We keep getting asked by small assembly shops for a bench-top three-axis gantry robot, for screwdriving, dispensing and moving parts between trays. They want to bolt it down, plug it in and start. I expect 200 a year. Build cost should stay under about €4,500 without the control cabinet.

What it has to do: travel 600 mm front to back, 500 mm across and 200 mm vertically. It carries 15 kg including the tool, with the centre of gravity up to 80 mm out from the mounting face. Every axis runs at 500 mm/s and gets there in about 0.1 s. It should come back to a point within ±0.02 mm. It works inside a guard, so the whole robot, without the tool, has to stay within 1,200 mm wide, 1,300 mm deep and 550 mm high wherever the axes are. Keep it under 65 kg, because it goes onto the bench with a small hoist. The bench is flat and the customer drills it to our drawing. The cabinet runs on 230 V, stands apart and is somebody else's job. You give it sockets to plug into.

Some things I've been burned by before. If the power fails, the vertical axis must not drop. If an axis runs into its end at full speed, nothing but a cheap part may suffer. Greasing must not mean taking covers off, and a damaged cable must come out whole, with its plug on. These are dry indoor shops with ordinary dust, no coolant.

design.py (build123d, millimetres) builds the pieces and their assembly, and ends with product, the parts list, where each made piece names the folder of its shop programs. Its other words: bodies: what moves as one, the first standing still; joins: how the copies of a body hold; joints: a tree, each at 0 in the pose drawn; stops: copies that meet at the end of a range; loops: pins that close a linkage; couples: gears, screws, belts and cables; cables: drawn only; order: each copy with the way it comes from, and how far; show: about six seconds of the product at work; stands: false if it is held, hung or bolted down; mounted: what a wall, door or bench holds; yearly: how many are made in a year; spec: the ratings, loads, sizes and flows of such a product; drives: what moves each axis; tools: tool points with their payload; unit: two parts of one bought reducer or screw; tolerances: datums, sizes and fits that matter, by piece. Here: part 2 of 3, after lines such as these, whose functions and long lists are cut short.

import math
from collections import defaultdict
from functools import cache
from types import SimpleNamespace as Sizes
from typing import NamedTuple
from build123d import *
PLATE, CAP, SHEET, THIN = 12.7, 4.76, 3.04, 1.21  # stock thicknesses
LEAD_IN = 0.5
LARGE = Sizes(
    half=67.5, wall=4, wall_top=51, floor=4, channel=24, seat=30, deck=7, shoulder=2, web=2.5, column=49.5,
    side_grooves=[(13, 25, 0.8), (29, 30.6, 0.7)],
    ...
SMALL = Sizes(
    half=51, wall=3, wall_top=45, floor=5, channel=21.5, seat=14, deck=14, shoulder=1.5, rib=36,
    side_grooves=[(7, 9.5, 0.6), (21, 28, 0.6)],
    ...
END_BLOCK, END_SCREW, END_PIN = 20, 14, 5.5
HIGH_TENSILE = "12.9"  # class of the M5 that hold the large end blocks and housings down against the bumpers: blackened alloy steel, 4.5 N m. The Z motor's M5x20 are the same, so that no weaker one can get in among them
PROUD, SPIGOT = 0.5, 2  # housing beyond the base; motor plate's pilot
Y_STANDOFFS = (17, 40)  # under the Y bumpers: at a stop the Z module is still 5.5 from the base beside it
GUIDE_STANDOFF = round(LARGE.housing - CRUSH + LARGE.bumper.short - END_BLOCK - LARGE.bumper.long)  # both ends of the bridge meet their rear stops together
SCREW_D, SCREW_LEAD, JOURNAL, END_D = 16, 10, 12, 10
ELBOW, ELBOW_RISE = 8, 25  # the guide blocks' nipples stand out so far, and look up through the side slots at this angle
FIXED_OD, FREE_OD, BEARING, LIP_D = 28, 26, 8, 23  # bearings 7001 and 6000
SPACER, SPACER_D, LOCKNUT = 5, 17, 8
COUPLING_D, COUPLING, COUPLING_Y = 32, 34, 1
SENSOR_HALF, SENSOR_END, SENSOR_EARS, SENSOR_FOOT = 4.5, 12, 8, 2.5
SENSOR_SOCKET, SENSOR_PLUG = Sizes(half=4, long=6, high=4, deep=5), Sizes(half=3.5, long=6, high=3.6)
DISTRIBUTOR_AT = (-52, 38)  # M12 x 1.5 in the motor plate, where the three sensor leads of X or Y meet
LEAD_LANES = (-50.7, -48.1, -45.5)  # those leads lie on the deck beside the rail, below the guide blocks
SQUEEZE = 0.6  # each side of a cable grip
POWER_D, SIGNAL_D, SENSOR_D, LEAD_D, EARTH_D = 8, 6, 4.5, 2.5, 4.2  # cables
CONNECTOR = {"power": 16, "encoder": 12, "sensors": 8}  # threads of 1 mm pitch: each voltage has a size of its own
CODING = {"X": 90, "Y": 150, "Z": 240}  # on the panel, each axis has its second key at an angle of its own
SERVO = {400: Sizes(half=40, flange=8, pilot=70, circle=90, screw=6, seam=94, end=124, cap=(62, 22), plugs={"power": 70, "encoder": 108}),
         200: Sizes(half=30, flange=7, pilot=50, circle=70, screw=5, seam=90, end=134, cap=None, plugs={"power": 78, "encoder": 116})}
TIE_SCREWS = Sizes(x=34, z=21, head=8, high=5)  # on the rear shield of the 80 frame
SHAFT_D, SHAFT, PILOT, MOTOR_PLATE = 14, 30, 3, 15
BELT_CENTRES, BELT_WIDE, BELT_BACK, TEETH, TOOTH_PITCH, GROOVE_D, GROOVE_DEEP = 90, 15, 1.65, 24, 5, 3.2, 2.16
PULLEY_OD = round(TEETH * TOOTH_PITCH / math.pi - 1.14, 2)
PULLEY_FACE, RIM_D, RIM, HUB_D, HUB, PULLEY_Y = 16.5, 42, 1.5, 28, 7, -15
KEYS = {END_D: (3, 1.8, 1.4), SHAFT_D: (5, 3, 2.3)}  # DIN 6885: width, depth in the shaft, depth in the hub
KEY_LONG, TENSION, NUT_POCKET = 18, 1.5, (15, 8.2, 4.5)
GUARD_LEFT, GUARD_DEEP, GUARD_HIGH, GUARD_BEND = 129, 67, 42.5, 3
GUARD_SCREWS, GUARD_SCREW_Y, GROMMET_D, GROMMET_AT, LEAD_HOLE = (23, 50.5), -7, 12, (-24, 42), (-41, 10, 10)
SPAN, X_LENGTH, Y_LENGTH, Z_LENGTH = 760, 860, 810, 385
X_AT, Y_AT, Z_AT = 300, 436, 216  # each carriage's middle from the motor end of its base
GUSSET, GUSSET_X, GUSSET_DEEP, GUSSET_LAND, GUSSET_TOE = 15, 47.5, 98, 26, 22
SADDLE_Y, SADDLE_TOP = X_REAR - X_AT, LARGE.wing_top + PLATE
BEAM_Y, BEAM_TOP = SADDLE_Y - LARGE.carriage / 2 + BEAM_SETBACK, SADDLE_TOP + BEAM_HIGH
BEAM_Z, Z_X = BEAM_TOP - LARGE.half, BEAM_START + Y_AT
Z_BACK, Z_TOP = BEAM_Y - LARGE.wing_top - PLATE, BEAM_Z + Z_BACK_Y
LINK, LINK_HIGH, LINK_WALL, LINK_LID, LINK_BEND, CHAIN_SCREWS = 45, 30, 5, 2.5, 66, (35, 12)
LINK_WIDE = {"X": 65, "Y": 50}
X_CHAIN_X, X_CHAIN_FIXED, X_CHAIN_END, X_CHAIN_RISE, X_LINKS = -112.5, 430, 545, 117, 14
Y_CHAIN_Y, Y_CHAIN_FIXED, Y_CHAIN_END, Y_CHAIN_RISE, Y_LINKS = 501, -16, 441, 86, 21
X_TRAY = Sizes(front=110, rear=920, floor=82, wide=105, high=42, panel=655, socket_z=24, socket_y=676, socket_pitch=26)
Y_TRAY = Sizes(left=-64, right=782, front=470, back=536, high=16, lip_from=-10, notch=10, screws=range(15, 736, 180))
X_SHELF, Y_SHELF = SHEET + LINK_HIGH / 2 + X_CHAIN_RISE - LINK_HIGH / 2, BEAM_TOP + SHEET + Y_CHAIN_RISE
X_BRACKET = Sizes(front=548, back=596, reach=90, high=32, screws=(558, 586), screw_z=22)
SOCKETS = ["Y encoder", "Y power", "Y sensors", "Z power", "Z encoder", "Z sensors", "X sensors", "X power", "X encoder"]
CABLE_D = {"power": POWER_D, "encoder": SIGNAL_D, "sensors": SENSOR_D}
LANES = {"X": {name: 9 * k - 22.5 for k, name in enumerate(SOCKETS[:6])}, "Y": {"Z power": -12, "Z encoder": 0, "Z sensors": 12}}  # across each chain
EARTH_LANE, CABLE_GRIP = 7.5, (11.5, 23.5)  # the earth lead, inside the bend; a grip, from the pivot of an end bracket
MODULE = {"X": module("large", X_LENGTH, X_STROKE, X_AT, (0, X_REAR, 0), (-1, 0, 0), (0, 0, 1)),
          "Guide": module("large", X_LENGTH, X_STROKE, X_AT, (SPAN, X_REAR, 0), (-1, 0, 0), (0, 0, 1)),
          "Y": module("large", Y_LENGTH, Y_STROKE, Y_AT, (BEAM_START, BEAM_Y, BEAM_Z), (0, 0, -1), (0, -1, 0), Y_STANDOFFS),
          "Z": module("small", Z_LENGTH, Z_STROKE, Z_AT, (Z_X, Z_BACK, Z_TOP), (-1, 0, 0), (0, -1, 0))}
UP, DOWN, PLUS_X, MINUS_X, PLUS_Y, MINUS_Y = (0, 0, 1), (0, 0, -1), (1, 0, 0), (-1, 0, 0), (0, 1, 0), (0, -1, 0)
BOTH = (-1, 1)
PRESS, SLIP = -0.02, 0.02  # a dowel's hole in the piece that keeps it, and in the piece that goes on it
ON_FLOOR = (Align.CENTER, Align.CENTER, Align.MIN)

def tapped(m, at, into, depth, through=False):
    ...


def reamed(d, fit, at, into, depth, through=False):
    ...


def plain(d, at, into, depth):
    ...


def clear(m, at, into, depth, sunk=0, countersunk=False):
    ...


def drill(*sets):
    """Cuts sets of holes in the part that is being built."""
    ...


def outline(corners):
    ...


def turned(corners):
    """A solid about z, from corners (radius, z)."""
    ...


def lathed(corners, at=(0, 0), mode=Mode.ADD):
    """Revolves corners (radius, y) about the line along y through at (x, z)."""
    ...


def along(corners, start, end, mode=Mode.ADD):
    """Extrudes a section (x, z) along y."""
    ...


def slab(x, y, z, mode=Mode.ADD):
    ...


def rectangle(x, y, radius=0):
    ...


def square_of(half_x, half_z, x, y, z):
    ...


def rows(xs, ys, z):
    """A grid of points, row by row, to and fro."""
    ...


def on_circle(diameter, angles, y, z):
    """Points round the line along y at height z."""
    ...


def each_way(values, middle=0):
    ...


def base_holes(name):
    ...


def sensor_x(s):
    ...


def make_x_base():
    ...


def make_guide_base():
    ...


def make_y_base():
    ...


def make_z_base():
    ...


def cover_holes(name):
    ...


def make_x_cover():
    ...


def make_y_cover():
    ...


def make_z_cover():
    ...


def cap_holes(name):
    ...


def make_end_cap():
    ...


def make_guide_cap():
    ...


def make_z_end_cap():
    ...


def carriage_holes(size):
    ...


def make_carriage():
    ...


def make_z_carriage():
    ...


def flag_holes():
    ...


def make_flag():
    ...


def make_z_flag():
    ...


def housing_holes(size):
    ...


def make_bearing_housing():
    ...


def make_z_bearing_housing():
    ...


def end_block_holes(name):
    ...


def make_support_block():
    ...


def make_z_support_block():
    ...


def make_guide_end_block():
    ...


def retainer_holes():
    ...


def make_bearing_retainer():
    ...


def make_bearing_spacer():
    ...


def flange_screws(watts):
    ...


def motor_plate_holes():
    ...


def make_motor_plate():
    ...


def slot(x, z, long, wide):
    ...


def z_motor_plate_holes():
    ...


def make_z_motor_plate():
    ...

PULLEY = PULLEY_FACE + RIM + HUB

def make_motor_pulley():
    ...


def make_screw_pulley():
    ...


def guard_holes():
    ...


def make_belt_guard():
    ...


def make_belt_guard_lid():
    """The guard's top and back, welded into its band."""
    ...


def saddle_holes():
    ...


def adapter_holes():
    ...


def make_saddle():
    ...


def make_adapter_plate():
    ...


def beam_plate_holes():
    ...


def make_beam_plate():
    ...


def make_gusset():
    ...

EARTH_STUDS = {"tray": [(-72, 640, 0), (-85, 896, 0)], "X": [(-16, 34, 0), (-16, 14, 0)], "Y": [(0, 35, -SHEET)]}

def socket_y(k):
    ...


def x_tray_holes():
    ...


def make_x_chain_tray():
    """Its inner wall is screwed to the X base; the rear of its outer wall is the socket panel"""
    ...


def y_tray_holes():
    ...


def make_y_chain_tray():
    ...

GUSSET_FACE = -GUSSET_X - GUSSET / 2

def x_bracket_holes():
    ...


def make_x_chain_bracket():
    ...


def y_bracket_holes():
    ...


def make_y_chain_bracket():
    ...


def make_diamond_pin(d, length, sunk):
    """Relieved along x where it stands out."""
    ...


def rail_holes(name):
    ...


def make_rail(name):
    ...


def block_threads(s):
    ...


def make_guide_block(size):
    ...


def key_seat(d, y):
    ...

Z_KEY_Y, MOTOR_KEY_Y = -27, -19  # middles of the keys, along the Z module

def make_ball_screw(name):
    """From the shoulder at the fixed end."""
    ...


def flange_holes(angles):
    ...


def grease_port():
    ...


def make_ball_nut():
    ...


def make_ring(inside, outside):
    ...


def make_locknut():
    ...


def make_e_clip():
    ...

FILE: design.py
@cache
def make_coupling():
    """Two clamp hubs with their screws, and two disc packs; the motor's end is at y = 0."""
    r, hub = COUPLING_D / 2, 13
    with BuildPart() as part:
        lathed([(SHAFT_D / 2, 0), (r - 0.5, 0), (r, 0.5), (r, hub), (r - 3, hub), (r - 3, hub + 2), (r, hub + 2), (r, COUPLING - hub - 2), (r - 3, COUPLING - hub - 2), (r - 3, COUPLING - hub),
                (r, COUPLING - hub), (r, COUPLING - 0.5), (r - 0.5, COUPLING), (END_D / 2, COUPLING), (END_D / 2, COUPLING / 2), (SHAFT_D / 2, COUPLING / 2)])
        for y in (0, COUPLING - hub + 4):
            slab((0, r), (y, y + hub - 4), (-0.5, 0.5), Mode.SUBTRACT)
            with Locations((r - 5.5, y + 5, 7)):
                Cylinder(3, r, align=ON_FLOOR, mode=Mode.SUBTRACT)
            with BuildSketch(Plane.XY.offset(7)), Locations((r - 5.5, y + 5)):
                RegularPolygon(1.25, 6, major_radius=False)
            extrude(amount=-2, mode=Mode.SUBTRACT)
    return part.part


PLUG_SEAT, BARREL, MOUTH, PLUG = 4, 8, 6, 22  # connectors


def mouth_radius(d):
    return 0.4 * d - 0.2


def barrel(d, length, keys=(0,)):
    """A socket's threaded barrel from z = 0, with a key in its mouth at each of these angles."""
    r, floor = mouth_radius(d), length - MOUTH
    with BuildPart() as part:
        add(turned([(0, 0), (d / 2, 0), (d / 2, length - 0.4), (d / 2 - 0.4, length), (r, length), (r, floor), (0, floor)]))
        with Locations(*[Rot(0, 0, angle) * Pos(r, 0, floor) for angle in keys]):
            Box(d / 6, d / 10, MOUTH - 1, align=ON_FLOOR)
    return part.part


def make_plug(kind):
    """Its ring screws onto the barrel, and its insert has a slot for the key."""
    d, floor = CONNECTOR[kind], BARREL + 0.5
    r, insert, nose = d / 2, mouth_radius(d) - 0.1, floor - MOUTH
    with BuildPart() as part:
        add(turned([(r, 0), (r + 2, 0), (r + 2, 12), (r + 1, 13), (CABLE_D[kind] / 2 + 1.5, PLUG), (0, PLUG), (0, nose), (insert - 0.3, nose), (insert, nose + 0.3), (insert, floor), (r, floor)]))
        with Locations((mouth_radius(d), 0, nose)):
            Box(d / 6 + 0.2, d / 10 + 0.2, MOUTH, align=ON_FLOOR, mode=Mode.SUBTRACT)
    return part.part


def motor_sockets(watts):
    v = SERVO[watts]
    return {kind: Pos(0, -y, -v.half - PLUG_SEAT) * Rot(180, 0, 0) for kind, y in v.plugs.items()}


def rotor_profile(watts, gap=0.0):
    v = SERVO[watts]
    core, back = 0.55 * v.half + 10 * gap, -v.end + 6
    return [(0, back - gap), (6 + gap, back - gap), (6 + gap, 22 - v.seam - 10 * gap), (core, 22 - v.seam - 10 * gap), (core, -v.flange - 10 + 10 * gap), (SHAFT_D / 2 + gap, -v.flange - 10 + 10 * gap)]


@cache
def make_servo(watts):
    """Flange at y = 0, sockets underneath."""
    v, half = SERVO[watts], flange_screws(watts)
    a = v.half
    with BuildPart() as part:
        along(rectangle((-a, a), (-a, a), 6), -v.flange, 0)
        along(rectangle((-a, a), (-a, a)), -v.end, -v.flange)
        for x, _, z in square_of(half + 4, half + 4, 0, 0, 0):  # flutes for the flange screws
            along(rectangle((x - 9.5, x + 9.5), (z - 9.5, z + 9.5), 6.5), -v.end, -v.flange, Mode.SUBTRACT)
        for y in (-v.flange - 10, -v.seam):  # seams of the end shields
            with BuildSketch(Plane.XZ.offset(-y)):
                Rectangle(2 * a + 2, 2 * a + 2)
                Rectangle(2 * a - 1.2, 2 * a - 1.2, mode=Mode.SUBTRACT)
            extrude(amount=0.8, mode=Mode.SUBTRACT)
        lathed(rectangle((0, v.pilot / 2), (0, PILOT)))
        if v.cap:
            lathed([(0, -v.end), (v.cap[0] / 2, -v.end), (v.cap[0] / 2 - 2, -v.end - v.cap[1], 6), (0, -v.end - v.cap[1])])
            for x, _, z in square_of(TIE_SCREWS.x, TIE_SCREWS.z, 0, 0, 0):
                lathed([(0, -v.end), (TIE_SCREWS.head / 2, -v.end), (TIE_SCREWS.head / 2, -v.end - TIE_SCREWS.high, 0.6), (0, -v.end - TIE_SCREWS.high)], (x, z))
                with BuildSketch(Plane.XZ.offset(v.end + TIE_SCREWS.high)), Locations((x, z)):
                    RegularPolygon(2, 6, major_radius=False)
                extrude(amount=-3, mode=Mode.SUBTRACT)
        for kind, place in motor_sockets(watts).items():
            seat, y = CONNECTOR[kind] / 2 + 3, -v.plugs[kind]
            slab((-seat, seat), (y - seat, y + seat), (-a - PLUG_SEAT, -a + 1))
            add(place * barrel(CONNECTOR[kind], BARREL))
        lathed([*rotor_profile(watts, 0.05), (SHAFT_D / 2 + 0.05, PILOT), (0, PILOT)], mode=Mode.SUBTRACT)
        drill(clear(v.screw, square_of(half, half, 0, -v.flange, 0), PLUS_Y, v.flange))
    return part.part


@cache
def make_servo_rotor(watts):
    with BuildPart() as part:
        lathed([*rotor_profile(watts), (SHAFT_D / 2, SHAFT - LEAD_IN), (SHAFT_D / 2 - LEAD_IN, SHAFT), (0, SHAFT)])
        if watts == 200:
            key_seat(SHAFT_D, -MOTOR_KEY_Y - PROUD)
    return part.part


@cache
def make_key(d):
    wide, deep, _ = KEYS[d]
    with BuildPart() as part:
        extrude(Plane.YZ.offset(d / 2 - deep) * outline(slot(0, 0, KEY_LONG, wide)), wide, dir=PLUS_X)
    return part.part


def make_timing_belt():
    """The teeth that lie in the pulleys are left out"""
    inner = PULLEY_OD + 0.04
    with BuildPart() as part:
        along(slot(BELT_CENTRES / 2, 0, BELT_CENTRES + inner + 2 * BELT_BACK, inner + 2 * BELT_BACK), 0, BELT_WIDE)
        along(slot(BELT_CENTRES / 2, 0, BELT_CENTRES + inner, inner), 0, BELT_WIDE, Mode.SUBTRACT)
        with BuildSketch(Plane.XZ), Locations((BELT_CENTRES / 2, 0)), GridLocations(TOOTH_PITCH, inner - 1, 14, 2):
            Circle(1.5)
        extrude(amount=-BELT_WIDE)
    return part.part


@cache
def make_square_nut():
    with BuildPart() as part:
        extrude(outline(rectangle((-4, 4), (-4, 4), 0.6)), 4, dir=UP)
        Hole(2.5)
    return part.part


@cache
def make_bumper(d, length):
    r = d / 2
    return turned([(0, -7), (1.6, -7), (2, -6.6), (2, 0), (r, 0), (r, length, 1.5), (0, length)])


def make_standoff(length):
    with BuildPart() as part:
        with BuildSketch():
            RegularPolygon(4, 6, major_radius=False)
        extrude(amount=length)
        add(turned([(0, -7), (1.6, -7), (2, -6.6), (2, 0), (0, 0)]))
        drill(plain(4, [(0, 0, length)], DOWN, 9))
    return part.part


def make_grease_nipple():
    """An elbow with a funnel for the gun's pointed nozzle, which looks along x."""
    with BuildPart() as part:
        add(turned([(0, -4), (1.6, -4), (2, -3.6), (2, 0), (3, 0), (3, ELBOW + 3, 1), (0, ELBOW + 3)]))
        with BuildSketch():
            RegularPolygon(3.1, 6, major_radius=False)
        extrude(amount=3)
        add(Location(Plane((0, 0, ELBOW), z_dir=PLUS_X)) * turned([(0, 0), (2.4, 0), (2.4, 5), (1.9, 5), (0.7, 3.5), (0, 3.5)]))
    return part.part


def make_nut_nipple():
    with BuildPart() as part:
        with BuildSketch():
            RegularPolygon(3.5, 6, major_radius=False)
        extrude(amount=3)
        add(turned([(0, -5.5), (2.5, -5.5), (3, -5), (3, 0), (0, 0)]))
        add(turned([(0, 1), (0.8, 1), (2.7, 3), (0, 3)]), mode=Mode.SUBTRACT)
    return part.part


SOCKET_MOUTH = -SENSOR_END - SENSOR_SOCKET.long
SENSOR_LEAD, LATCH = (SOCKET_MOUTH - SENSOR_PLUG.long, SENSOR_SOCKET.high / 2), 0.35  # where the lead leaves the plug; its barb


def sensor_plug_nose(play=0.0):
    """One corner is cut, so it goes in one way only."""
    half, low, high = 3 + play, 0.8 - play, 3.2 + play
    return [(-half, low), (half - 1, low), (half, low + 1), (half, high), (-half, high)]


def sensor_holes():
    return clear(3, rows([0], each_way([SENSOR_EARS]), SENSOR_FOOT), DOWN, SENSOR_FOOT)


@cache
def make_photo_sensor():
    with BuildPart() as part:
        extrude(outline(rectangle((-SENSOR_HALF, SENSOR_HALF), (-SENSOR_END, SENSOR_END), 1)), SENSOR_FOOT, dir=UP)
        for k in BOTH:
            slab((k * 1.5, k * SENSOR_HALF), (-3, 3), (0, 10))
        slab((-SENSOR_SOCKET.half, SENSOR_SOCKET.half), (SOCKET_MOUTH, 0.5 - SENSOR_END), (0, SENSOR_SOCKET.high))
        along(sensor_plug_nose(0.05), SOCKET_MOUTH, SOCKET_MOUTH + SENSOR_SOCKET.deep, Mode.SUBTRACT)
        slab((-1.2, 1.2), (SOCKET_MOUTH + 1.5, SOCKET_MOUTH + 4), (SENSOR_FOOT, SENSOR_SOCKET.high), Mode.SUBTRACT)  # the latch's window
        drill(sensor_holes())
    return part.part


def make_sensor_plug():
    """As it sits in its sensor."""
    (back, middle), p, top = SENSOR_LEAD, SENSOR_PLUG, sensor_plug_nose()[-1][1]
    barb = [(SOCKET_MOUTH + 1.55, top), (SOCKET_MOUTH + 3.5, top), (SOCKET_MOUTH + 1.9, top + LATCH + 0.05)]
    with BuildPart() as part:
        along(rectangle((-p.half, p.half), (middle - p.high / 2, middle + p.high / 2), 0.5), back, SOCKET_MOUTH)
        along(sensor_plug_nose(), SOCKET_MOUTH, SOCKET_MOUTH + SENSOR_SOCKET.deep - 0.3)
        extrude(Plane.YZ * outline(barb), 1, both=True)
    return part.part


def make_flat_lead_clip():
    """Stuck to the deck of a large base, it keeps the leads down beside the rail."""
    with BuildPart() as part:
        along([(-8, 0), (0, 0), (0, 2.7, 0.4), (6, 2.7), (6, 3.5), (-0.8, 3.5, 1.2), (-0.8, 0.8, 0.4), (-8, 0.8)], -6, 6)
    return part.part


def make_lead_clip():
    """Stuck to the floor of the Z base, it keeps the leads against the rib."""
    with BuildPart() as part:
        along([(-10, 0), (-3.2, 0), (-3.2, 9, 0.5), (-0.2, 9), (-0.2, 10), (-4.2, 10, 1.5), (-4.2, 1, 0.5), (-10, 1)], -6, 6)
    return part.part


DISTRIBUTOR_THREAD, DISTRIBUTOR_HEX, COUPLER = 8, 4, 22


def make_sensor_distributor():
    """Three leads with their plugs are potted into the back of its socket."""
    with BuildPart() as part:
        with BuildSketch():
            RegularPolygon(7.5, 6, major_radius=False)
        extrude(amount=DISTRIBUTOR_HEX)
        add(turned([(0, -DISTRIBUTOR_THREAD), (5.2, -DISTRIBUTOR_THREAD), (6, 0.8 - DISTRIBUTOR_THREAD), (6, 0), (0, 0)]))
        add(Pos(0, 0, DISTRIBUTOR_HEX) * barrel(CONNECTOR["sensors"], BARREL))
    return part.part


def make_grommet():
    r = GROMMET_D / 2
    return turned([(4, -2), (r + 2, -2, 1), (r + 2, 0), (r, 0), (r, THIN), (r + 2, THIN), (r + 2, THIN + 2, 1), (4, THIN + 2)])


def make_lead_coupler():
    """The same for Z, moulded on in line."""
    with BuildPart() as part:
        add(turned([(0, 0), (5, 0), (8.5, 6), (8.5, COUPLER, 1), (0, COUPLER)]))
        add(Pos(0, 0, COUPLER) * barrel(CONNECTOR["sensors"], BARREL))
    return part.part


SOCKET_TAIL, SOCKET_BARREL, POLES = 12, 15, {"power": 7, "encoder": 8, "sensors": 5}


def make_socket(name):
    """It goes in from behind the panel, at z = 0, so that its cable is fitted and changed whole."""
    axis, kind = name.split()
    d = CONNECTOR[kind]
    with BuildPart() as part:
        with BuildSketch():
            RegularPolygon((d + 3) / 2, 6, major_radius=False)
        extrude(amount=-3)
        add(turned([(0, -SOCKET_TAIL), (CABLE_D[kind] / 2 + 1, -SOCKET_TAIL), (d / 2, -3), (0, -3)]))
        add(barrel(d, SOCKET_BARREL, (0, CODING[axis])))
        with Locations((0, 0, SOCKET_BARREL - MOUTH)), PolarLocations(d / 5, POLES[kind]):
            Cylinder(d / 30, MOUTH - 2, align=ON_FLOOR)
    return part.part


@cache
def make_panel_nut(d):
    with BuildPart() as part:
        with BuildSketch():
            RegularPolygon((d + 3) / 2, 6, major_radius=False)
            Circle(d / 2, mode=Mode.SUBTRACT)
        extrude(amount=3)
    return part.part


def make_stud():
    return turned([(0, 0), (2, 0), (2, 11.5), (1.5, 12), (0, 12)])


def make_lock_nut():
    with BuildPart() as part:
        with BuildSketch():
            RegularPolygon(3.5, 6, major_radius=False)
        extrude(amount=3.2)
        add(turned([(0, 3.2), (3.3, 3.2), (3.3, 4.5), (2.8, 5), (0, 5)]))
        Hole(2)
    return part.part


WASHER, TERMINAL, CRIMP = 0.5, 0.8, (3, 16)  # a terminal's barrel: radius, and its end from the stud


def make_toothed_washer():
    with BuildPart() as part:
        add(turned(rectangle((2.15, 4), (0, WASHER))))
        with PolarLocations(4, 8):
            Box(1.6, 1, 2, mode=Mode.SUBTRACT)
    return part.part


def make_ring_terminal():
    with BuildPart() as part:
        add(turned(rectangle((2.15, 4), (0, TERMINAL))))
        slab((-2, 2), (3, 8), (0, TERMINAL))
        lathed(rectangle((0, CRIMP[0]), (7.5, CRIMP[1])), (0, CRIMP[0] + 0.2))
    return part.part


def chain_part(name, start, end, disc_in, disc_out, lids):
    """Side walls along x from start to end; the chain bends toward +z. An inner cheek with pins at disc_in, an outer one with holes at disc_out."""
    r, out, inside = LINK_HIGH / 2, LINK_WIDE[name] / 2, LINK_WIDE[name] / 2 - LINK_WALL
    relief, split = math.ceil(r * math.tan(math.radians(LINK_BEND / 2))) + 0.3, out - LINK_WALL / 2
    left = [(start + relief, r), (start + 0.1, 0), (start + 0.1, -r)] if disc_in is not None else [(start, r - 8), (start, -r)]
    right = [(end - 0.1, -r), (end - 0.1, 0), (end - relief, r)] if disc_out is not None else [(end, -r), (end, r), (end - 1, r)]
    if disc_in is None:
        left = [(start + 18, r), *left]
    with BuildPart() as part:
        for k in BOTH:
            along(left + right, *sorted((k * inside, k * out)))
            for x, kept, cut in ((disc_in, (inside, split - 0.1), (split - 0.1, out)), (disc_out, (split + 0.1, out), (inside, split + 0.1))):
                if x is not None:
                    lathed(rectangle((0, r + 0.3), (k * cut[0], k * cut[1])), (x, 0), Mode.SUBTRACT)
                    lathed(rectangle((0, r), (k * kept[0], k * kept[1])), (x, 0))
            if disc_in is not None:
                lathed(rectangle((0, 3), (k * inside, k * (out - 0.8))), (disc_in, 0))
            if disc_out is not None:
                lathed(rectangle((0, 3.1), (k * inside, k * out)), (disc_out, 0), Mode.SUBTRACT)
        for x, side in lids:
            slab(x, (-inside, inside), (side * r, side * (r - LINK_LID)))
        if disc_in is None or disc_out is None:
            x, z = (end - CHAIN_SCREWS[0], LINK_LID - r) if disc_in is None else (start + CHAIN_SCREWS[0], r - LINK_LID)
            drill(clear(4, rows([x], each_way(CHAIN_SCREWS[1:]), z), DOWN if z < 0 else UP, LINK_LID))
    return part.part


def make_cable_grip(name):
    """The lids of an end bracket squeeze it onto its cables; its slits are left out"""
    with BuildPart() as part:
        Box(CABLE_GRIP[1] - CABLE_GRIP[0], LINK_WIDE[name] - 2 * LINK_WALL, LINK_HIGH - 2 * LINK_LID + 2 * SQUEEZE)
        ways = [(CABLE_D[cable.split()[1]], lane, 0) for cable, lane in LANES[name].items()] + [(EARTH_D, 0, EARTH_LANE)]
        drill(*[plain(d, [(-LINK / 2, y, z)], PLUS_X, LINK) for d, y, z in ways])
    return part.part


def make_chain_link(name):
    """Its outer lid snaps open, and the cables are laid in with their plugs on; here lid and link are one"""
    return chain_part(name, 0, LINK, 0, LINK, [((0.3, LINK - 0.3), -1), ((10.5, LINK - 10.5), 1)])


def make_chain_fixed_end(name):
    return chain_part(name, -LINK, 0, None, 0, [((-LINK, -0.3), -1), ((-26, -10.5), 1)])


def make_chain_moving_end(name):
    return chain_part(name, 0, LINK, 0, None, [((0.3, 24), -1), ((10.5, LINK), 1)])


# ---------------------------------------------------------------- placing, and the order of assembly
PLACES, BODIES, FASTENERS, DIAMOND_PINS, JOINS = defaultdict(list), defaultdict(list, frame=[]), {}, {}, []
ALONG_Y, BACK_Y, HERE = Rot(-90, 0, 0), Rot(90, 0, 0), Location()  # turn a part's z to +y, or to -y


def point(place, p):
    return tuple(round(v, 3) for v in (place * Pos(*p)).position)


def way(place, d):
    return tuple(round(v, 4) + 0.0 for v in (place * Pos(*d)).position - place.position)


def copies(piece, body, places):
    first = len(PLACES[piece]) + 1
    PLACES[piece] += places
    names = [f"{piece}-{first + k}" for k in range(len(places))]
    BODIES[body] += names
    return names


def step(names, come_from=None, travel=60, **more):
    return {"put": names, **({"from": come_from, "travel": travel} if come_from else {}), **more}


def screws(standard, m, length, body, place, holes, high_tensile=False, **more):
    piece = {"ISO4762": "Cap screw", "ISO7380": "Button screw", "ISO10642": "Countersunk screw", "ISO4026": "Set screw"}[standard] + f" M{m}x{length}"
    piece += ", thread lock" * (standard != "ISO4762" or m == 8) + f", class {HIGH_TENSILE}" * high_tensile
    FASTENERS[piece] = f"{standard} M{m}x{length}" + f" {HIGH_TENSILE}" * high_tensile
    out = -Vector(holes.into)
    seats = [place * Location(Plane(Vector(p) - out * holes.bore[1], z_dir=out)) for p in holes.at]
    return step(copies(piece, body, seats), way(place, out), length + holes.bore[1] + 2, **more)


def dowels(length, sunk, body, place, holes, host, into_slot=False):
    """Pairs along x: the second of each is a diamond pin, unless it goes into a slot."""
    d, out, half = round(holes.d), -Vector(holes.into), len(holes.at) // (1 if into_slot else 2)
    round_pin, diamond = f"Dowel pin {d}x{length}", f"Diamond pin {d}x{length}"
    FASTENERS[round_pin] = f"ISO2338 {d}x{length}"
    seats = [place * Location(Plane(Vector(p) - out * sunk, PLUS_X, out)) for p in holes.at]
    names = copies(round_pin, body, seats[:half])
    if not into_slot:
        DIAMOND_PINS[diamond] = (d, length, sunk)
        names += copies(diamond, body, seats[half:])
    JOINS.extend([name, host, "press"] for name in names)
    return step(names, way(place, out), sunk + 5)


def studs(body, place, host, *sets):
    names = copies("Clinch stud M4x12", body, [place * Pos(*p) for h in sets for p in h.at])
    JOINS.extend([name, host, "press"] for name in names)
    return step(names, DOWN, 15)


def bearing(number, fixed, turning, place, come_from, travel):
    return step(copies(f"Bearing {number} outer ring", fixed, [place]) + copies(f"Bearing {number} inner ring", turning, [place]), come_from, travel)


def build_module(name, fixed, moving):
    """One module, without its cover, as a list of steps; and its main copies."""
    m, driven, z = MODULE[name], name != "Guide", "Z " * (name == "Z")
    s, P, turning = m.s, m.place, f"{name} screw"
    up, far, near, side = (way(P, d) for d in (UP, PLUS_Y, MINUS_Y, MINUS_X))
    named = lambda piece: z + piece.lower() if z else piece
    at, end, axis, holes = P * Pos(0, m.at, 0), P * Pos(0, m.length, 0), P * Pos(0, 0, s.axis), base_holes(name)
    rail, foot = "X" if name == "Guide" else name, (s.foot_screw, 20 if s is LARGE else 40)
    got = Sizes(base=copies(f"{name} base", fixed, [P])[0], carriage=copies(named("Carriage"), moving, [at])[0], stops=[])
    rails = [P * Pos(k * s.rail_x, 0, s.seat) for k in BOTH]
    steps = [step([got.base]), step(copies(f"{rail} rail", fixed, rails), up)]
    steps += [screws("ISO4762", s.rail.screw, s.rail.length, fixed, place, rail_holes(name)) for place in rails]
    sensors = [P * Pos(sensor_x(s), y, s.sensor_z) for y in m.sensors]
    if driven:
        eyes = copies("Photo sensor", fixed, sensors)
        steps.append(step(eyes, up))
        steps += [screws("ISO7380", 3, 6, fixed, place, sensor_holes()) for place in sensors]
        clip, x = ("Lead clip", -s.rib) if s is SMALL else ("Flat lead clip", LEAD_LANES[0])
        clips = copies(clip, fixed, [P * Pos(x, y, s.sensor_z) for y in s.clips])
        JOINS.extend([clip, got.base, "glue"] for clip in clips)
        steps.append(step(clips, up))
    for k, y in zip(BOTH, s.block_y):
        blocks, outward = [place * Pos(0, m.at + y, 0) * Rot(0, 0, 90 - 90 * k) for place in rails], far if k > 0 else near
        steps.append(step(copies(named("Guide block"), moving, blocks), outward, m.length - m.at + 40 if k > 0 else m.at + 40))
        if s is LARGE:  # the size 12 blocks have no nipple: their rails are greased through the side slots
            looks = [way(P, p) for p in on_circle(2, (180 - ELBOW_RISE, ELBOW_RISE), 0, 0)]
            nipples = [Location(Plane(point(place, block_threads(s)[1].at[0]), look, outward)) for place, look in zip(blocks, looks)]
            steps.append(step(copies("Grease nipple", moving, nipples), outward, 15))

    def stop(piece, places, standoff):
        out, bumpers = way(places[0], UP), copies(named(piece), fixed, [place * Pos(0, 0, standoff) for place in places])
        got.stops.append(bumpers[0])
        return ([step(copies(f"Standoff M4x{standoff}", fixed, places), out, 10)] if standoff else []) + [step(bumpers, out, 10)]

    def end_steps(piece, place, bumper, standoff):
        block_holes = end_block_holes(name)
        return (copies(piece, fixed, [place]), stop(bumper, [place * Pos(*p) * BACK_Y for p in block_holes["bumper"].at], standoff),
                screws("ISO4762", *foot, fixed, place, block_holes["foot"], high_tensile=s is LARGE))

    block_screws = screws("ISO4762", s.rail.screw, s.block.screw, moving, at, carriage_holes(m.size)["block"])
    if not driven:
        steps += [step([got.carriage], up), block_screws]
        for place, standoff in ((end, 0), (P * Rot(0, 0, 180), GUIDE_STANDOFF)):
            block, bumper, feet = end_steps("Guide end block", place, "Long bumper", standoff)
            steps += [step(block, up), feet, *bumper]
        return steps, got

    steps.append(dowels(12, 6, fixed, P, holes["foot pin"], got.base))

    # The fixed bearings go into their housing; then carriage, screw and both blocks are joined aside.
    # The nut's screws stay loose until this spindle is screwed down. The carriage is then run up near the support block, where the screw centres the nut, and they are tightened.
    retainer, h = axis * Pos(0, s.housing, 0), housing_holes(m.size)
    got.housing = copies(named("Bearing housing"), fixed, [P])[0]
    pair = [bearing(7001, fixed, turning, axis * Pos(0, s.housing - n * BEARING, 0) * ALONG_Y, far, 30) for n in (2, 1)]
    support = [step([got.housing]), *pair, step(copies("Bearing retainer", fixed, [retainer]), far, 20),
               screws("ISO10642", 4, 12, fixed, retainer, retainer_holes()["screw"]),
               *stop("Bumper", [P * Pos(*p) * ALONG_Y for p in h["bumper"].at], m.standoffs[0])]
    nut, flag_at = axis * Pos(0, m.at + s.carriage / 2, 0), at * Location(Plane((-s.body, s.flag_y, s.flag_z), MINUS_Y, MINUS_X))
    got.screw, got.nut = copies(f"{name} ball screw", turning, [retainer * Pos(0, SPACER, 0)])[0], copies("Ball nut", moving, [nut])[0]
    free = axis * Pos(0, m.length - END_BLOCK + 2, 0) * ALONG_Y
    free_bearing = bearing(6000, fixed, turning, free, far, 20)  # between shoulder and clip; its outer ring floats
    block, bumper, feet = end_steps(named("Support block"), end, "Bumper" if m.standoffs[1] else "Long bumper", m.standoffs[1])
    spacer = lambda y: step(copies("Bearing spacer", turning, [axis * Pos(0, y, 0) * ALONG_Y]), near, 90)
    lip, port = s.housing - 2 * BEARING - SPACER, nut * Location(Plane(grease_port().at[0], PLUS_Y, -Vector(grease_port().into)))
    spindle = [step([got.carriage]), step(copies(named("Flag"), moving, [flag_at]), side, 20), screws("ISO7380", 3, 5, moving, flag_at, flag_holes()["flag"]),
               step([got.screw, got.nut], far, m.at + s.carriage + 40),
               screws("ISO7380", 5, 20, moving, nut, flange_holes(s.nut_screws)), step(copies("Nut nipple", moving, [port]), way(port, UP), 15),
               spacer(s.housing), step([f"@{name} fixed support"], near, 120), spacer(lip),
               step(copies("Locknut", turning, [axis * Pos(0, lip, 0) * BACK_Y]), near, 70),
               free_bearing, step(copies("E-clip", turning, [free * Pos(0, 0, BEARING)]), way(free, MINUS_X), 20), step(block, far, 30), *bumper]
    steps = [{"group": f"{name} fixed support", "steps": support}, {"group": f"{name} spindle", "steps": spindle}, *steps,
             step([f"@{name} spindle"], up, 100), block_screws, screws("ISO4762", *foot, fixed, P, h["foot"], high_tensile=s is LARGE), feet]
    steps += (inline_drive if s is LARGE else belt_drive)(name, fixed, got)
    plugs = copies("Sensor plug", fixed, sensors)
    JOINS.extend([plug, eye, "snap"] for plug, eye in zip(plugs, eyes))
    return [*steps, step(plugs, path=[way(P, move) for move in ((0, -6, 0), (0, 0, 12), (0, 20, 0), (0, 0, 80))])], got


def motor_plugs(watts, body, motor):
    """The step that fits both, and their places."""
    plugs = {kind: motor * place for kind, place in motor_sockets(watts).items()}
    return step(copies("Motor plug", body, [plugs["power"]]) + copies("Encoder plug", body, [plugs["encoder"]]), way(motor, DOWN), 15), plugs


def inline_drive(name, fixed, got):
    P, turning, holes = MODULE[name].place, f"{name} screw", motor_plate_holes()
    near, plate = way(P, MINUS_Y), P * Pos(0, -PROUD, 0)
    motor = plate * Pos(0, -MOTOR_PLATE, LARGE.axis) * Rot(0, -90 * (name == "X"), 0)
    got.motor, got.rotor = copies("Servo motor", fixed, [motor])[0], copies("Servo rotor", turning, [motor])[0]
    coupling = copies("Coupling", turning, [P * Pos(0, COUPLING_Y, LARGE.axis)])
    JOINS.extend([[coupling[0], got.screw, "clamp"], [coupling[0], got.rotor, "clamp"]])
    plugs, got.plugs = motor_plugs(400, fixed, motor)
    half, distributor = flange_screws(400), plate * Pos(*holes["distributor"].at[0]) * BACK_Y
    got.plugs["sensors"] = distributor * Pos(0, 0, DISTRIBUTOR_HEX)
    return [step(coupling, near, 50), step(copies("Motor plate", fixed, [plate]), near, 20), screws("ISO4762", 5, 16, fixed, plate, holes["housing"]),
            step(copies("Sensor distributor", fixed, [distributor]), near, 20), step([got.motor, got.rotor], near, 50),
            screws("ISO4762", 6, 20, fixed, motor, clear(6, square_of(half, half, 0, -SERVO[400].flange, 0), PLUS_Y, 0)), plugs,
            step(copies("Sensor cable plug", fixed, [got.plugs["sensors"]]), near, 15)]


def belt_drive(name, fixed, got):
    P, s, half = MODULE[name].place, SMALL, flange_screws(200)
    top, under, plate, axis = way(P, MINUS_Y), way(P, PLUS_Y), P * Pos(0, -PROUD, 0), P * Pos(0, 0, s.axis)
    motor = plate * Pos(BELT_CENTRES, 0, s.axis) * Rot(0, 0, 180)
    got.motor, got.rotor = copies("Z servo motor", fixed, [motor])[0], copies("Z servo rotor", "Z rotor", [motor])[0]
    driver, driven = axis * Pos(BELT_CENTRES, PULLEY_Y - PULLEY_FACE, 0) * Rot(0, 180, 0) * ALONG_Y, axis * Pos(0, PULLEY_Y, 0) * BACK_Y
    got.pulleys = copies("Screw pulley", "Z screw", [driven]) + copies("Motor pulley", "Z rotor", [driver])
    set_screw = lambda body, place, bore: screws("ISO4026", 4, 6, body, place, tapped(4, [(0, bore / 2 + 6, PULLEY - HUB / 2)], MINUS_Y, 0))
    nuts = [plate * Pos(*p) * BACK_Y for p in square_of(half, half, BELT_CENTRES, NUT_POCKET[2] - PLATE, s.axis)]
    guard = copies("Belt guard", fixed, [P]) + copies("Belt guard lid", fixed, [P * Pos(0, -GUARD_HIGH, 0)])
    grommet = copies("Grommet", fixed, [P * Location(Plane(guard_holes()["grommet"].at[0], z_dir=PLUS_X))])
    JOINS.extend([[*guard, "weld"], [grommet[0], guard[0], "snap"]])  # TIG, ground flush
    plugs, got.plugs = motor_plugs(200, fixed, motor)
    return [{"group": "Z motor", "steps": [step([got.motor, got.rotor]), step(copies("Motor key", "Z rotor", [motor * Pos(0, -MOTOR_KEY_Y - PROUD, 0)]), way(motor, PLUS_X), 10),
                                           step(got.pulleys[1:], top, 40), set_screw("Z rotor", driver, SHAFT_D)]},
            {"group": "guard", "steps": [step(guard[:1]), step(guard[1:], way(P, DOWN), 80), step(grommet, way(P, MINUS_X), 10)]},
            step(copies("Z motor plate", fixed, [plate]), top), screws("ISO4762", 5, 16, fixed, plate, z_motor_plate_holes()["housing"]),
            step(copies("Screw key", "Z screw", [axis * Pos(0, Z_KEY_Y, 0)]), way(P, PLUS_X), 10),
            step(copies("Square nut", fixed, nuts), top, 10), step(["@Z motor"], under, 50),
            screws("ISO4762", 5, 20, fixed, motor, clear(5, square_of(half, half, 0, -SERVO[200].flange, 0), PLUS_Y, 0), high_tensile=True),
            step(copies("Timing belt", fixed, [axis * Pos(0, PULLEY_Y - (PULLEY_FACE + BELT_WIDE) / 2, 0)]), top, 30),
            step(got.pulleys[:1], top, 40), set_screw("Z screw", driven, END_D), plugs, step(["@guard"], top),
            screws("ISO7380", 3, 6, fixed, P, guard_holes()["right"]), screws("ISO7380", 3, 6, fixed, P, guard_holes()["left"])]


def close_module(name, body):
    """Its cover and caps."""
    m = MODULE[name]
    P, piece = m.place, {"Guide": "Guide cap", "Z": "Z end cap"}.get(name, "End cap")
    steps = [step(copies(("X" if name == "Guide" else name) + " cover", body, [P]), way(P, UP), 40), screws("ISO7380", m.s.cover_screw[0], 8, body, P, cover_holes(name)["cover"])]
    for place in [P * Pos(0, m.length, 0), P * Rot(0, 0, 180)][:1 + (name == "Guide")]:
        steps.append(step(copies(piece, body, [place]), way(place, PLUS_Y), 20))
        steps += [screws("ISO7380", size, 10 if size == 4 else 12, body, place, holes) for size, holes in cap_holes(name).items()]
    return steps


def grouped(name, steps):
    """The groups among the steps first, then the rest as one group."""
    return [*[s for s in steps if "group" in s], {"group": name, "steps": [s for s in steps if "group" not in s]}]

@cache
def chain_pivots(count, rise, end):
    """The pivots (x, z) of a chain from the origin along +x, round a half circle and back to (end, rise)."""
    def halve(too_small, low, high):
        while high - low > 1e-5:
            low, high = ((low + high) / 2, high) if too_small((low + high) / 2) else (low, (low + high) / 2)
        return low

    def walk(centre):
        r = rise / 2

        def spot(run):
            turn = min(max(run - centre, 0) / r, math.pi)
            return min(run, centre) + r * math.sin(turn) - max(run - centre - math.pi * r, 0), r - r * math.cos(turn)
        runs = [0]
        for _ in range(count):
            runs.append(halve(lambda run: math.dist(spot(run), spot(runs[-1])) < LINK, runs[-1], runs[-1] + 1.2 * LINK))
        return [spot(run) for run in runs]
    return walk(halve(lambda centre: walk(centre)[-1][0] < end, 0, count * LINK))


def chain_headings(chain, shift=0):
    """Degrees: the fixed end, each link, the moving end."""
    p = chain_pivots(chain.count, chain.rise, chain.end + shift)
    return [0, *[math.degrees(math.atan2(b[1] - a[1] + 1e-9, b[0] - a[0])) % 360 for a, b in zip(p, p[1:])], 180]


CHAIN = {"X": Sizes(count=X_LINKS, rise=X_CHAIN_RISE, end=X_CHAIN_FIXED - X_CHAIN_END, fixed="frame", moving="bridge",
                    place=Pos(X_CHAIN_X, X_CHAIN_FIXED, SHEET + LINK_HIGH / 2) * Rot(0, 0, -90)),
         "Y": Sizes(count=Y_LINKS, rise=Y_CHAIN_RISE, end=Y_CHAIN_END - Y_CHAIN_FIXED, fixed="bridge", moving="Z body",
                    place=Pos(Y_CHAIN_FIXED, Y_CHAIN_Y, BEAM_TOP + SHEET + LINK_HIGH / 2))}


def lay_chain(name):
    c = CHAIN[name]
    c.headings = chain_headings(c)
    c.frames = [c.place * Pos(x, 0, z) * Rot(0, -turn, 0) for (x, z), turn in zip(chain_pivots(c.count, c.rise, c.end), c.headings[1:])]
    c.bodies = [f"{name} chain {k + 1}" for k in range(c.count)]
    links = [copies(f"{name} chain link", body, [place])[0] for body, place in zip(c.bodies, c.frames)]
    steps = []
    for end, body, place, k in (("fixed end", c.fixed, c.place, -1), ("moving end", c.moving, c.frames[-1], 1)):
        bracket, grip = copies(f"{name} chain {end}", body, [place]), copies(f"{name} cable grip", body, [place * Pos(k * sum(CABLE_GRIP) / 2, 0, 0)])
        nuts = [Pos(*point(place, p)) for p in rows([k * CHAIN_SCREWS[0]], each_way(CHAIN_SCREWS[1:]), k * (LINK_HIGH / 2 - LINK_LID))]
        JOINS.append([*grip, *bracket, "press"])
        steps += [step(bracket, UP, 15), step(copies("Lock nut M4", body, nuts), UP, 10), step(grip, way(place, (-k, 0, 0)), LINK)]
    return steps + [step([link], in_place="opened") for link in links]  # the cheeks spring open over the pins


x_steps, X = build_module("X", "frame", "bridge")
guide_steps, GUIDE = build_module("Guide", "frame", "bridge")
y_steps, Y = build_module("Y", "bridge", "Z body")
z_steps, Z = build_module("Z", "Z body", "Z slider")

SADDLES = [Pos(x, SADDLE_Y, LARGE.wing_top) for x in (0, SPAN)]
GUSSETS = [Location(Plane((x + k * GUSSET_X - GUSSET / 2, BEAM_Y + PLATE, SADDLE_TOP), PLUS_Y, PLUS_X)) for x in (0, SPAN) for k in BOTH]
BEAM_PLATE, ADAPTER = Pos(0, BEAM_Y, SADDLE_TOP), MODULE["Y"].place * Pos(0, Y_AT, LARGE.wing_top)
X_TRAY_AT, Y_TRAY_AT = Pos(-LARGE.half, 0, 0), Pos(0, Y_TRAY.back, BEAM_TOP)
X_BRACKET_AT, Y_BRACKET_AT = Pos(GUSSET_FACE, X_BRACKET.front, X_SHELF - SHEET), Pos(Z_X, Z_BACK, Y_SHELF)
SOCKET_AT = {name: X_TRAY_AT * Location(Plane((SHEET - X_TRAY.wide, socket_y(k), X_TRAY.socket_z), UP, MINUS_X)) for k, name in enumerate(SOCKETS)}
EARTH = {"tray": (X_TRAY_AT, (180,)), "X": (X_BRACKET_AT, (0, 180)), "Y": (Y_BRACKET_AT, (90,))}  # each sheet, and the ways its terminals point
COUPLER_AT = Location(Plane((Z_X + 66, Z_BACK + 17, Z_TOP - 4), z_dir=(-2, 2, -1)))
Z.plugs["sensors"] = COUPLER_AT * Pos(0, 0, COUPLER)


def terminal(sheet, k):
    place, turns = EARTH[sheet]
    return place * Pos(*EARTH_STUDS[sheet][k]) * Pos(0, 0, SHEET + WASHER) * Rot(0, 0, turns[k])


def with_studs(piece, body, sheet, holes):
    """A tray or bracket with its studs, and what the earth studs take."""
    place, turns = EARTH[sheet]
    washers = [place * Pos(*p) * Pos(0, 0, SHEET) for p in EARTH_STUDS[sheet]]
    stack = {"Toothed washer": washers, "Earth terminal": [terminal(sheet, k) for k in range(len(turns))],
             "Lock nut M4": [at * Pos(0, 0, WASHER + TERMINAL * (k < len(turns))) for k, at in enumerate(washers)]}
    return [step(copies(piece, body, [place])), studs(body, place, f"{piece}-1", holes["chain"], holes["earth"]), *[step(copies(part, body, at), UP, 12) for part, at in stack.items()]]


SOCKET_NUT = {"power": "Power socket nut", "encoder": "Signal socket nut", "sensors": "Sensor socket nut"}


def fit_sockets():
    return [step([copies(f"{name} socket", "frame", [place])[0] for name, place in SOCKET_AT.items()], PLUS_X, 20),
            step([copies(SOCKET_NUT[name.split()[1]], "frame", [place * Pos(0, 0, SHEET)])[0] for name, place in SOCKET_AT.items()], MINUS_X, 15)]


ORDER = [
    *grouped("X module", x_steps),
    *grouped("guide module", guide_steps),
    *grouped("X bracket", with_studs("X chain bracket", "bridge", "X", x_bracket_holes())),
    *grouped("Y bracket", with_studs("Y chain bracket", "Z body", "Y", y_bracket_holes())),
    *grouped("Y module", y_steps),
    *grouped("Z module", z_steps + close_module("Z", "Z body") + [
        dowels(16, 8, "Z body", MODULE["Z"].place, reamed(5, PRESS, [(x, y, 0) for x, y, _ in base_holes("Z")["back pin"].at], UP, 0), Z.base),
        step(copies("Adapter plate", "Z body", [ADAPTER]), PLUS_Y, 20), screws("ISO4762", 5, 16, "Z body", ADAPTER, adapter_holes()["Z base"]),
        step(["@Y bracket"], PLUS_Y, 20), screws("ISO7380", 5, 12, "Z body", Y_BRACKET_AT, y_bracket_holes()["Z base"])]),
    *grouped("bridge", [
        step(copies("Beam plate", "bridge", [BEAM_PLATE])), dowels(16, 8, "bridge", BEAM_PLATE, beam_plate_holes()["saddle pin"], "Beam plate-1"),
        step(copies("Saddle", "bridge", SADDLES), DOWN, 20), step(copies("Gusset", "bridge", GUSSETS), PLUS_Y, 20),
        *[screws("ISO4762", 6, 20, "bridge", place, saddle_holes()["bridge"]) for place in SADDLES], screws("ISO4762", 8, 20, "bridge", BEAM_PLATE, beam_plate_holes()["gusset"]),
        dowels(12, 7.5, "bridge", BEAM_PLATE, beam_plate_holes()["Y pin"], "Beam plate-1", into_slot=True)]),
    *grouped("X tray", [*with_studs("X chain tray", "frame", "tray", x_tray_holes()), *fit_sockets()]),
    *grouped("Y tray", [step(copies("Y chain tray", "bridge", [Y_TRAY_AT])), studs("bridge", Y_TRAY_AT, "Y chain tray-1", y_tray_holes()["chain"])]),
    # The X base goes on the bench's two dowels. The guide base has none: the bridge is run to each end, draws it parallel, and its screws are tightened there from below.
    step(["@X module"]), step(["@guide module"], UP, 100), *close_module("X", "frame"), *close_module("Guide", "frame"),
    step(["@X tray"], MINUS_X, 30), screws("ISO7380", 4, 8, "frame", X_TRAY_AT, x_tray_holes()["base"]),
    dowels(16, 8, "bridge", MODULE["X"].place * Pos(0, X_AT, 0), carriage_holes("large")["wing pin"], X.carriage),
    step(["@bridge"], UP, 40), *[screws("ISO4762", 5, 16, "bridge", place, saddle_holes()["wing"]) for place in SADDLES],
    step(["@Y module"], MINUS_Y), screws("ISO4762", 6, 16, "bridge", MODULE["Y"].place, base_holes("Y")["fixing"]), *close_module("Y", "bridge"),
    step(["@Y tray"], UP, 30), screws("ISO10642", 3, 10, "bridge", Y_TRAY_AT, y_tray_holes()["beam plate"]),
    dowels(16, 8, "Z body", MODULE["Y"].place * Pos(0, Y_AT, 0), carriage_holes("large")["wing pin"], Y.carriage),
    step(["@Z module"], MINUS_Y, 150), screws("ISO4762", 5, 16, "Z body", ADAPTER, adapter_holes()["wing"]),
    step(["@X bracket"], MINUS_X, 30), screws("ISO7380", 5, 12, "bridge", X_BRACKET_AT, x_bracket_holes()["gusset"]),
    *lay_chain("X"), *lay_chain("Y"),
    *grouped("Z sensor coupler", [step(copies("Lead coupler", "Z body", [COUPLER_AT])), step(copies("Sensor cable plug", "Z body", [Z.plugs["sensors"]]), way(COUPLER_AT, UP), 15)]),
    step(["@Z sensor coupler"], PLUS_X, 30)]


# ---------------------------------------------------------------- cables
def laid(body, corners, radius, place=HERE):
    """Points and headings along straight runs, joined by bends of that radius."""
    p = [Vector(point(place, c)) for c in corners]
    ways = [(b - a).normalized() for a, b in zip(p, p[1:])]
    found = [(p[0], ways[0])]
    for corner, a, b in zip(p[1:], ways, ways[1:]):
        back = radius * math.tan(math.radians(a.get_angle(b)) / 2)
        found += [(corner - a * back, a), (corner + b * back, b)]
    found.append((p[-1], ways[-1]))
    kept = [f for k, f in enumerate(found) if k == 0 or (f[0] - found[k - 1][0]).length > 0.5]
    return [[body, [round(v, 2) for v in at], [round(v, 3) for v in to]] for at, to in kept]


def in_chain(name, lane, inward=0):
    c = CHAIN[name]
    return [[body, point(frame, (LINK / 2, lane, inward)), way(frame, PLUS_X)] for body, frame in zip(c.bodies, c.frames)]


def cable(d, *parts, finish="black rubber"):
    return {"d": d, "finish": finish, "through": [p for part in parts for p in part]}


def tail(name):
    return point(SOCKET_AT[name], (0, 0, -SOCKET_TAIL))


def plug_end(got, kind):
    return point(got.plugs[kind], (0, 0, PLUG))


def sensor_leads(name, body):
    """From each sensor's plug, under the clips, to the motor end: on X and Y to the distributor, on Z through the belt guard to the coupler."""
    m, leads = MODULE[name], []
    s, (dy, dz) = m.s, SENSOR_LEAD
    x, z, lying = sensor_x(s), s.sensor_z + dz, s.sensor_z + LEAD_D / 2 + 0.1
    for k, y in enumerate(m.sensors):
        (a, _, b), start = on_circle(3.2, [(150 if s is LARGE else 180) + 120 * k], 0, 0)[0], [(x, y + dy, z), (x, y + dy - 3, z)]
        if s is LARGE:
            lane, (gx, gz) = LEAD_LANES[k], DISTRIBUTOR_AT
            corners = [*start, (lane, y + dy - 18, lying), (lane, 30, lying), (gx + a, 8, gz + b), (gx + a, DISTRIBUTOR_THREAD - MOTOR_PLATE - PROUD, gz + b)]
            leads.append(cable(LEAD_D, laid(body, corners, 3 * LEAD_D, m.place)))
            continue
        lane, level, hole, out = -s.rib - 1.45, lying + 2.8 * (k - 1), (LEAD_HOLE[0] + a, LEAD_HOLE[1] + b), (GROMMET_AT[0] + b, GROMMET_AT[1] + a)
        corners = [*start, *[(lane, y + dy - 12, level), (lane, 30, level)] * (k > 0), (hole[0], 6, hole[1]), (hole[0], out[0], hole[1]), (hole[0], *out), (-s.half - 12, *out)]
        loop = [(Z_X + 78 - 3 * b, Z_BACK - 30, Z_TOP + 23 - 4.5 * b), (Z_X + 99 - 5 * b, Z_BACK - 14, Z_TOP + 5 - 2 * b), point(COUPLER_AT, (a, b, 3 * b - 20)), point(COUPLER_AT, (a, b, 0))]
        leads.append(cable(LEAD_D, laid(body, [point(m.place, c) for c in corners] + loop, 3 * LEAD_D)))
    return leads


def from_socket(name, lane, d):
    """From the socket panel along the tray, and through the X chain."""
    (x, y, z), across = tail(name), X_CHAIN_X + lane
    return laid("frame", [(x, y, z), (across, y, z), (across, y - 30, z), (across, y - 70, SHEET + LINK_HIGH / 2), (across, X_CHAIN_FIXED + LINK / 2, SHEET + LINK_HIGH / 2)], 3 * d) + in_chain("X", lane)


def earth_leads():
    """From the tray through the X chain to the bridge, and from there through the Y chain to the Z module."""
    end = lambda sheet, k, beyond=0: point(terminal(sheet, k), (0, CRIMP[1] + beyond, CRIMP[0]))
    low, high, top, radius = SHEET + LINK_HIGH / 2 + EARTH_LANE, X_SHELF + LINK_HIGH / 2 - EARTH_LANE, BEAM_TOP + SHEET + LINK_HIGH / 2 + EARTH_LANE, 3 * EARTH_D
    level, (tx, ty, _), (bx, by, _), turn = Y_SHELF + LINK_HIGH / 2 - EARTH_LANE, end("tray", 0), end("X", 1, radius), end("X", 0, 2 * radius)
    runs = [[laid("frame", [end("tray", 0), end("tray", 0, 8), (tx - 4, ty - 24, SHEET + 4), (tx - 4, ty - LINK - 10, low), (X_CHAIN_X, X_CHAIN_FIXED + 2 * LINK, low), (X_CHAIN_X, X_CHAIN_FIXED + LINK / 2, low)], radius),
             in_chain("X", 0, EARTH_LANE), laid("bridge", [(X_CHAIN_X, X_CHAIN_END + LINK / 2, high), (X_CHAIN_X, turn[1], high), turn, end("X", 0)], radius)],
            [laid("bridge", [end("X", 1), end("X", 1, radius), (bx, by, top), (bx, Y_CHAIN_Y, top), (Y_CHAIN_FIXED - LINK / 2, Y_CHAIN_Y, top)], radius),
             in_chain("Y", 0, EARTH_LANE), laid("Z body", [(Y_CHAIN_END - LINK / 2, Y_CHAIN_Y, level), (end("Y", 0, radius)[0], Y_CHAIN_Y, level), end("Y", 0, radius), end("Y", 0)], radius)]]
    return [cable(EARTH_D, *run, finish="green plastic") for run in runs]


def gantry_cables():
    out, high, top = X_CHAIN_END + LINK, X_SHELF + LINK_HIGH / 2, BEAM_TOP + SHEET + LINK_HIGH / 2
    lanes = LANES["X"]

    def rising(name, d, z, *corners):
        x, turn = X_CHAIN_X + lanes[name], out + 20 + 1.5 * d
        return from_socket(name, lanes[name], d) + laid("bridge", [(x, out - LINK / 2, high), (x, turn, high), (corners[0][0], turn, z), *corners], 3 * d)

    def to_z(name, d, *corners):
        lane = LANES["Y"][name]
        x, y, level = Y_CHAIN_FIXED - LINK - 26 + 0.75 * lane, Y_CHAIN_Y + lane, top + Y_CHAIN_RISE
        return cable(d, rising(name, d, top, (x, y, top), (Y_CHAIN_FIXED - LINK / 2, y, top)), in_chain("Y", lane),
                     laid("Z body", [(Y_CHAIN_END - LINK / 2, y, level), (corners[0][0], y, level), *corners], 3 * d))

    def x_cable(name, d, lane, *corners):
        x, y, z = tail(name)
        return cable(d, laid("frame", [(x, y, z), (lane, y, z), *corners], 3 * d))

    (px, py, pz), (ex, ey, ez), (gx, gy, gz), (sx, sy, sz) = plug_end(Z, "power"), plug_end(Z, "encoder"), plug_end(X, "sensors"), plug_end(Y, "sensors")
    return [
        x_cable("X power", POWER_D, -112, (-112, *plug_end(X, "power")[1:]), plug_end(X, "power")),
        x_cable("X encoder", SIGNAL_D, -135, (-135, *plug_end(X, "encoder")[1:]), plug_end(X, "encoder")),
        x_cable("X sensors", SENSOR_D, -90, (-90, gy + 16, X_TRAY.socket_z), (-90, gy + 16, 100), (gx, gy + 16, 100), (gx, gy + 16, gz), (gx, gy, gz)),
        cable(POWER_D, rising("Y power", POWER_D, BEAM_Z, plug_end(Y, "power"))),
        cable(SIGNAL_D, rising("Y encoder", SIGNAL_D, BEAM_Z, plug_end(Y, "encoder"))),
        cable(SENSOR_D, rising("Y sensors", SENSOR_D, sz, (X_CHAIN_X, out - 30, sz), (sx - 16, sy + 24, sz), (sx - 16, sy, sz), (sx, sy, sz))),
        to_z("Z power", POWER_D, (Z_X - 36, Y_CHAIN_Y - 12, 420), (Z_X + 52, Y_CHAIN_Y - 12, 420), (Z_X + 56, 432, 407), (px, py + 24, 407), (px, py + 24, pz), (px, py, pz)),
        to_z("Z encoder", SIGNAL_D, (Z_X - 46, Y_CHAIN_Y, 446), (Z_X + 42, Y_CHAIN_Y, 446), (Z_X + 58, 440, 446), (ex, ey + 35, 446), (ex, ey + 35, ez), (ex, ey, ez)),
        to_z("Z sensors", SENSOR_D, (Z_X - 28, Y_CHAIN_Y + 12, 398), (Z_X + 6, Y_CHAIN_Y + 12, 398), point(COUPLER_AT, (0, 0, 65)), plug_end(Z, "sensors")),
        *sensor_leads("X", "frame"), *sensor_leads("Y", "bridge"), *sensor_leads("Z", "Z body"), *earth_leads()]


if __name__ == "__main__":
    def placed(piece, shape):
        return [place * shape for place in PLACES[piece]]

    assembly = Compound(children=[
        *placed("X base", make_x_base()),  # X base
        *placed("Guide base", make_guide_base()),  # Guide base
        *placed("Y base", make_y_base()),  # Y base
        *placed("Z base", make_z_base()),  # Z base
        *placed("X cover", make_x_cover()),  # X cover
        *placed("Y cover", make_y_cover()),  # Y cover
        *placed("Z cover", make_z_cover()),  # Z cover
        *placed("End cap", make_end_cap()),  # End cap
        *placed("Guide cap", make_guide_cap()),  # Guide cap
        *placed("Z end cap", make_z_end_cap()),  # Z end cap
        *placed("Carriage", make_carriage()),  # Carriage
        *placed("Z carriage", make_z_carriage()),  # Z carriage
        *placed("Flag", make_flag()),  # Flag
        *placed("Z flag", make_z_flag()),  # Z flag
        *placed("Bearing housing", make_bearing_housing()),  # Bearing housing
        *placed("Z bearing housing", make_z_bearing_housing()),  # Z bearing housing
        *placed("Support block", make_support_block()),  # Support block
        *placed("Z support block", make_z_support_block()),  # Z support block
        *placed("Guide end block", make_guide_end_block()),  # Guide end block
        *placed("Bearing retainer", make_bearing_retainer()),  # Bearing retainer
        *placed("Bearing spacer", make_bearing_spacer()),  # Bearing spacer
        *placed("Motor plate", make_motor_plate()),  # Motor plate
        *placed("Z motor plate", make_z_motor_plate()),  # Z motor plate
        *placed("Motor pulley", make_motor_pulley()),  # Motor pulley
        *placed("Screw pulley", make_screw_pulley()),  # Screw pulley
        *placed("Belt guard", make_belt_guard()),  # Belt guard
        *placed("Belt guard lid", make_belt_guard_lid()),  # Belt guard lid
        *placed("Saddle", make_saddle()),  # Saddle
        *placed("Adapter plate", make_adapter_plate()),  # Adapter plate
        *placed("Beam plate", make_beam_plate()),  # Beam plate
        *placed("Gusset", make_gusset()),  # Gusset
        *placed("X chain tray", make_x_chain_tray()),  # X chain tray
        *placed("Y chain tray", make_y_chain_tray()),  # Y chain tray
        *placed("X chain bracket", make_x_chain_bracket()),  # X chain bracket
        *placed("Y chain bracket", make_y_chain_bracket()),  # Y chain bracket
        *placed("X rail", make_rail("X")),  # X rail
        *placed("Y rail", make_rail("Y")),  # Y rail
        *placed("Z rail", make_rail("Z")),  # Z rail
        *placed("Guide block", make_guide_block("large")),  # Guide block
        *placed("Z guide block", make_guide_block("small")),  # Z guide block
        *placed("X ball screw", make_ball_screw("X")),  # X ball screw
        *placed("Y ball screw", make_ball_screw("Y")),  # Y ball screw
        *placed("Z ball screw", make_ball_screw("Z")),  # Z ball screw
        *placed("Ball nut", make_ball_nut()),  # Ball nut
        *placed("Bearing 7001 inner ring", make_ring(JOURNAL, 19.7)),  # Bearing 7001 inner ring
        *placed("Bearing 7001 outer ring", make_ring(20.3, FIXED_OD)),  # Bearing 7001 outer ring
        *placed("Bearing 6000 inner ring", make_ring(END_D, 15.1)),  # Bearing 6000 inner ring
        *placed("Bearing 6000 outer ring", make_ring(15.7, FREE_OD)),  # Bearing 6000 outer ring
        *placed("Locknut", make_locknut()),  # Locknut
        *placed("E-clip", make_e_clip()),  # E-clip
        *placed("Coupling", make_coupling()),  # Coupling
        *placed("Servo motor", make_servo(400)),  # Servo motor
        *placed("Servo rotor", make_servo_rotor(400)),  # Servo rotor
        *placed("Z servo motor", make_servo(200)),  # Z servo motor
        *placed("Z servo rotor", make_servo_rotor(200)),  # Z servo rotor
        *placed("Motor key", make_key(SHAFT_D)),  # Motor key
        *placed("Screw key", make_key(END_D)),  # Screw key
        *placed("Timing belt", make_timing_belt()),  # Timing belt
        *placed("Square nut", make_square_nut()),  # Square nut
        *placed("Bumper", make_bumper(LARGE.bumper.d, LARGE.bumper.short)),  # Bumper
        *placed("Long bumper", make_bumper(LARGE.bumper.d, LARGE.bumper.long)),  # Long bumper
        *placed("Z bumper", make_bumper(SMALL.bumper.d, SMALL.bumper.short)),  # Z bumper
        *placed("Z long bumper", make_bumper(SMALL.bumper.d, SMALL.bumper.long)),  # Z long bumper
        *placed("Grease nipple", make_grease_nipple()),  # Grease nipple
        *placed("Nut nipple", make_nut_nipple()),  # Nut nipple
        *placed("Photo sensor", make_photo_sensor()),  # Photo sensor
        *placed("Sensor plug", make_sensor_plug()),  # Sensor plug
        *placed("Sensor distributor", make_sensor_distributor()),  # Sensor distributor
        *placed("Grommet", make_grommet()),  # Grommet
        *placed("Motor plug", make_plug("power")),  # Motor plug
        *placed("Encoder plug", make_plug("encoder")),  # Encoder plug
        *placed("Sensor cable plug", make_plug("sensors")),  # Sensor cable plug
        *placed("Lead coupler", make_lead_coupler()),  # Lead coupler
        *placed("X power socket", make_socket("X power")),  # X power socket
        *placed("X encoder socket", make_socket("X encoder")),  # X encoder socket
        *placed("X sensors socket", make_socket("X sensors")),  # X sensors socket
        *placed("Y power socket", make_socket("Y power")),  # Y power socket
        *placed("Y encoder socket", make_socket("Y encoder")),  # Y encoder socket
        *placed("Y sensors socket", make_socket("Y sensors")),  # Y sensors socket
        *placed("Z power socket", make_socket("Z power")),  # Z power socket
        *placed("Z encoder socket", make_socket("Z encoder")),  # Z encoder socket
        *placed("Z sensors socket", make_socket("Z sensors")),  # Z sensors socket
        *placed("Power socket nut", make_panel_nut(CONNECTOR["power"])),  # Power socket nut
        *placed("Signal socket nut", make_panel_nut(CONNECTOR["encoder"])),  # Signal socket nut
        *placed("Sensor socket nut", make_panel_nut(CONNECTOR["sensors"])),  # Sensor socket nut
        *placed("Earth terminal", make_ring_terminal()),  # Earth terminal
        *placed("X chain link", make_chain_link("X")),  # X chain link
        *placed("X chain fixed end", make_chain_fixed_end("X")),  # X chain fixed end
        *placed("X chain moving end", make_chain_moving_end("X")),  # X chain moving end
        *placed("Y chain link", make_chain_link("Y")),  # Y chain link
        *placed("Y chain fixed end", make_chain_fixed_end("Y")),  # Y chain fixed end
        *placed("Y chain moving end", make_chain_moving_end("Y")),  # Y chain moving end
        *placed("Standoff M4x17", make_standoff(Y_STANDOFFS[0])),  # Standoff M4x17
        *placed("Standoff M4x40", make_standoff(Y_STANDOFFS[1])),  # Standoff M4x40
        *placed("Flat lead clip", make_flat_lead_clip()),  # Flat lead clip
        *placed("Lead clip", make_lead_clip()),  # Lead clip
        *placed("X cable grip", make_cable_grip("X")),  # X cable grip
        *placed("Y cable grip", make_cable_grip("Y")),  # Y cable grip
        *placed("Clinch stud M4x12", make_stud()),  # Clinch stud M4x12
        *placed("Lock nut M4", make_lock_nut()),  # Lock nut M4
        *placed("Toothed washer", make_toothed_washer()),  # Toothed washer
        *placed("Diamond pin 4x12", make_diamond_pin(*DIAMOND_PINS["Diamond pin 4x12"])),  # Diamond pin 4x12
        *placed("Diamond pin 5x16", make_diamond_pin(*DIAMOND_PINS["Diamond pin 5x16"])),  # Diamond pin 5x16
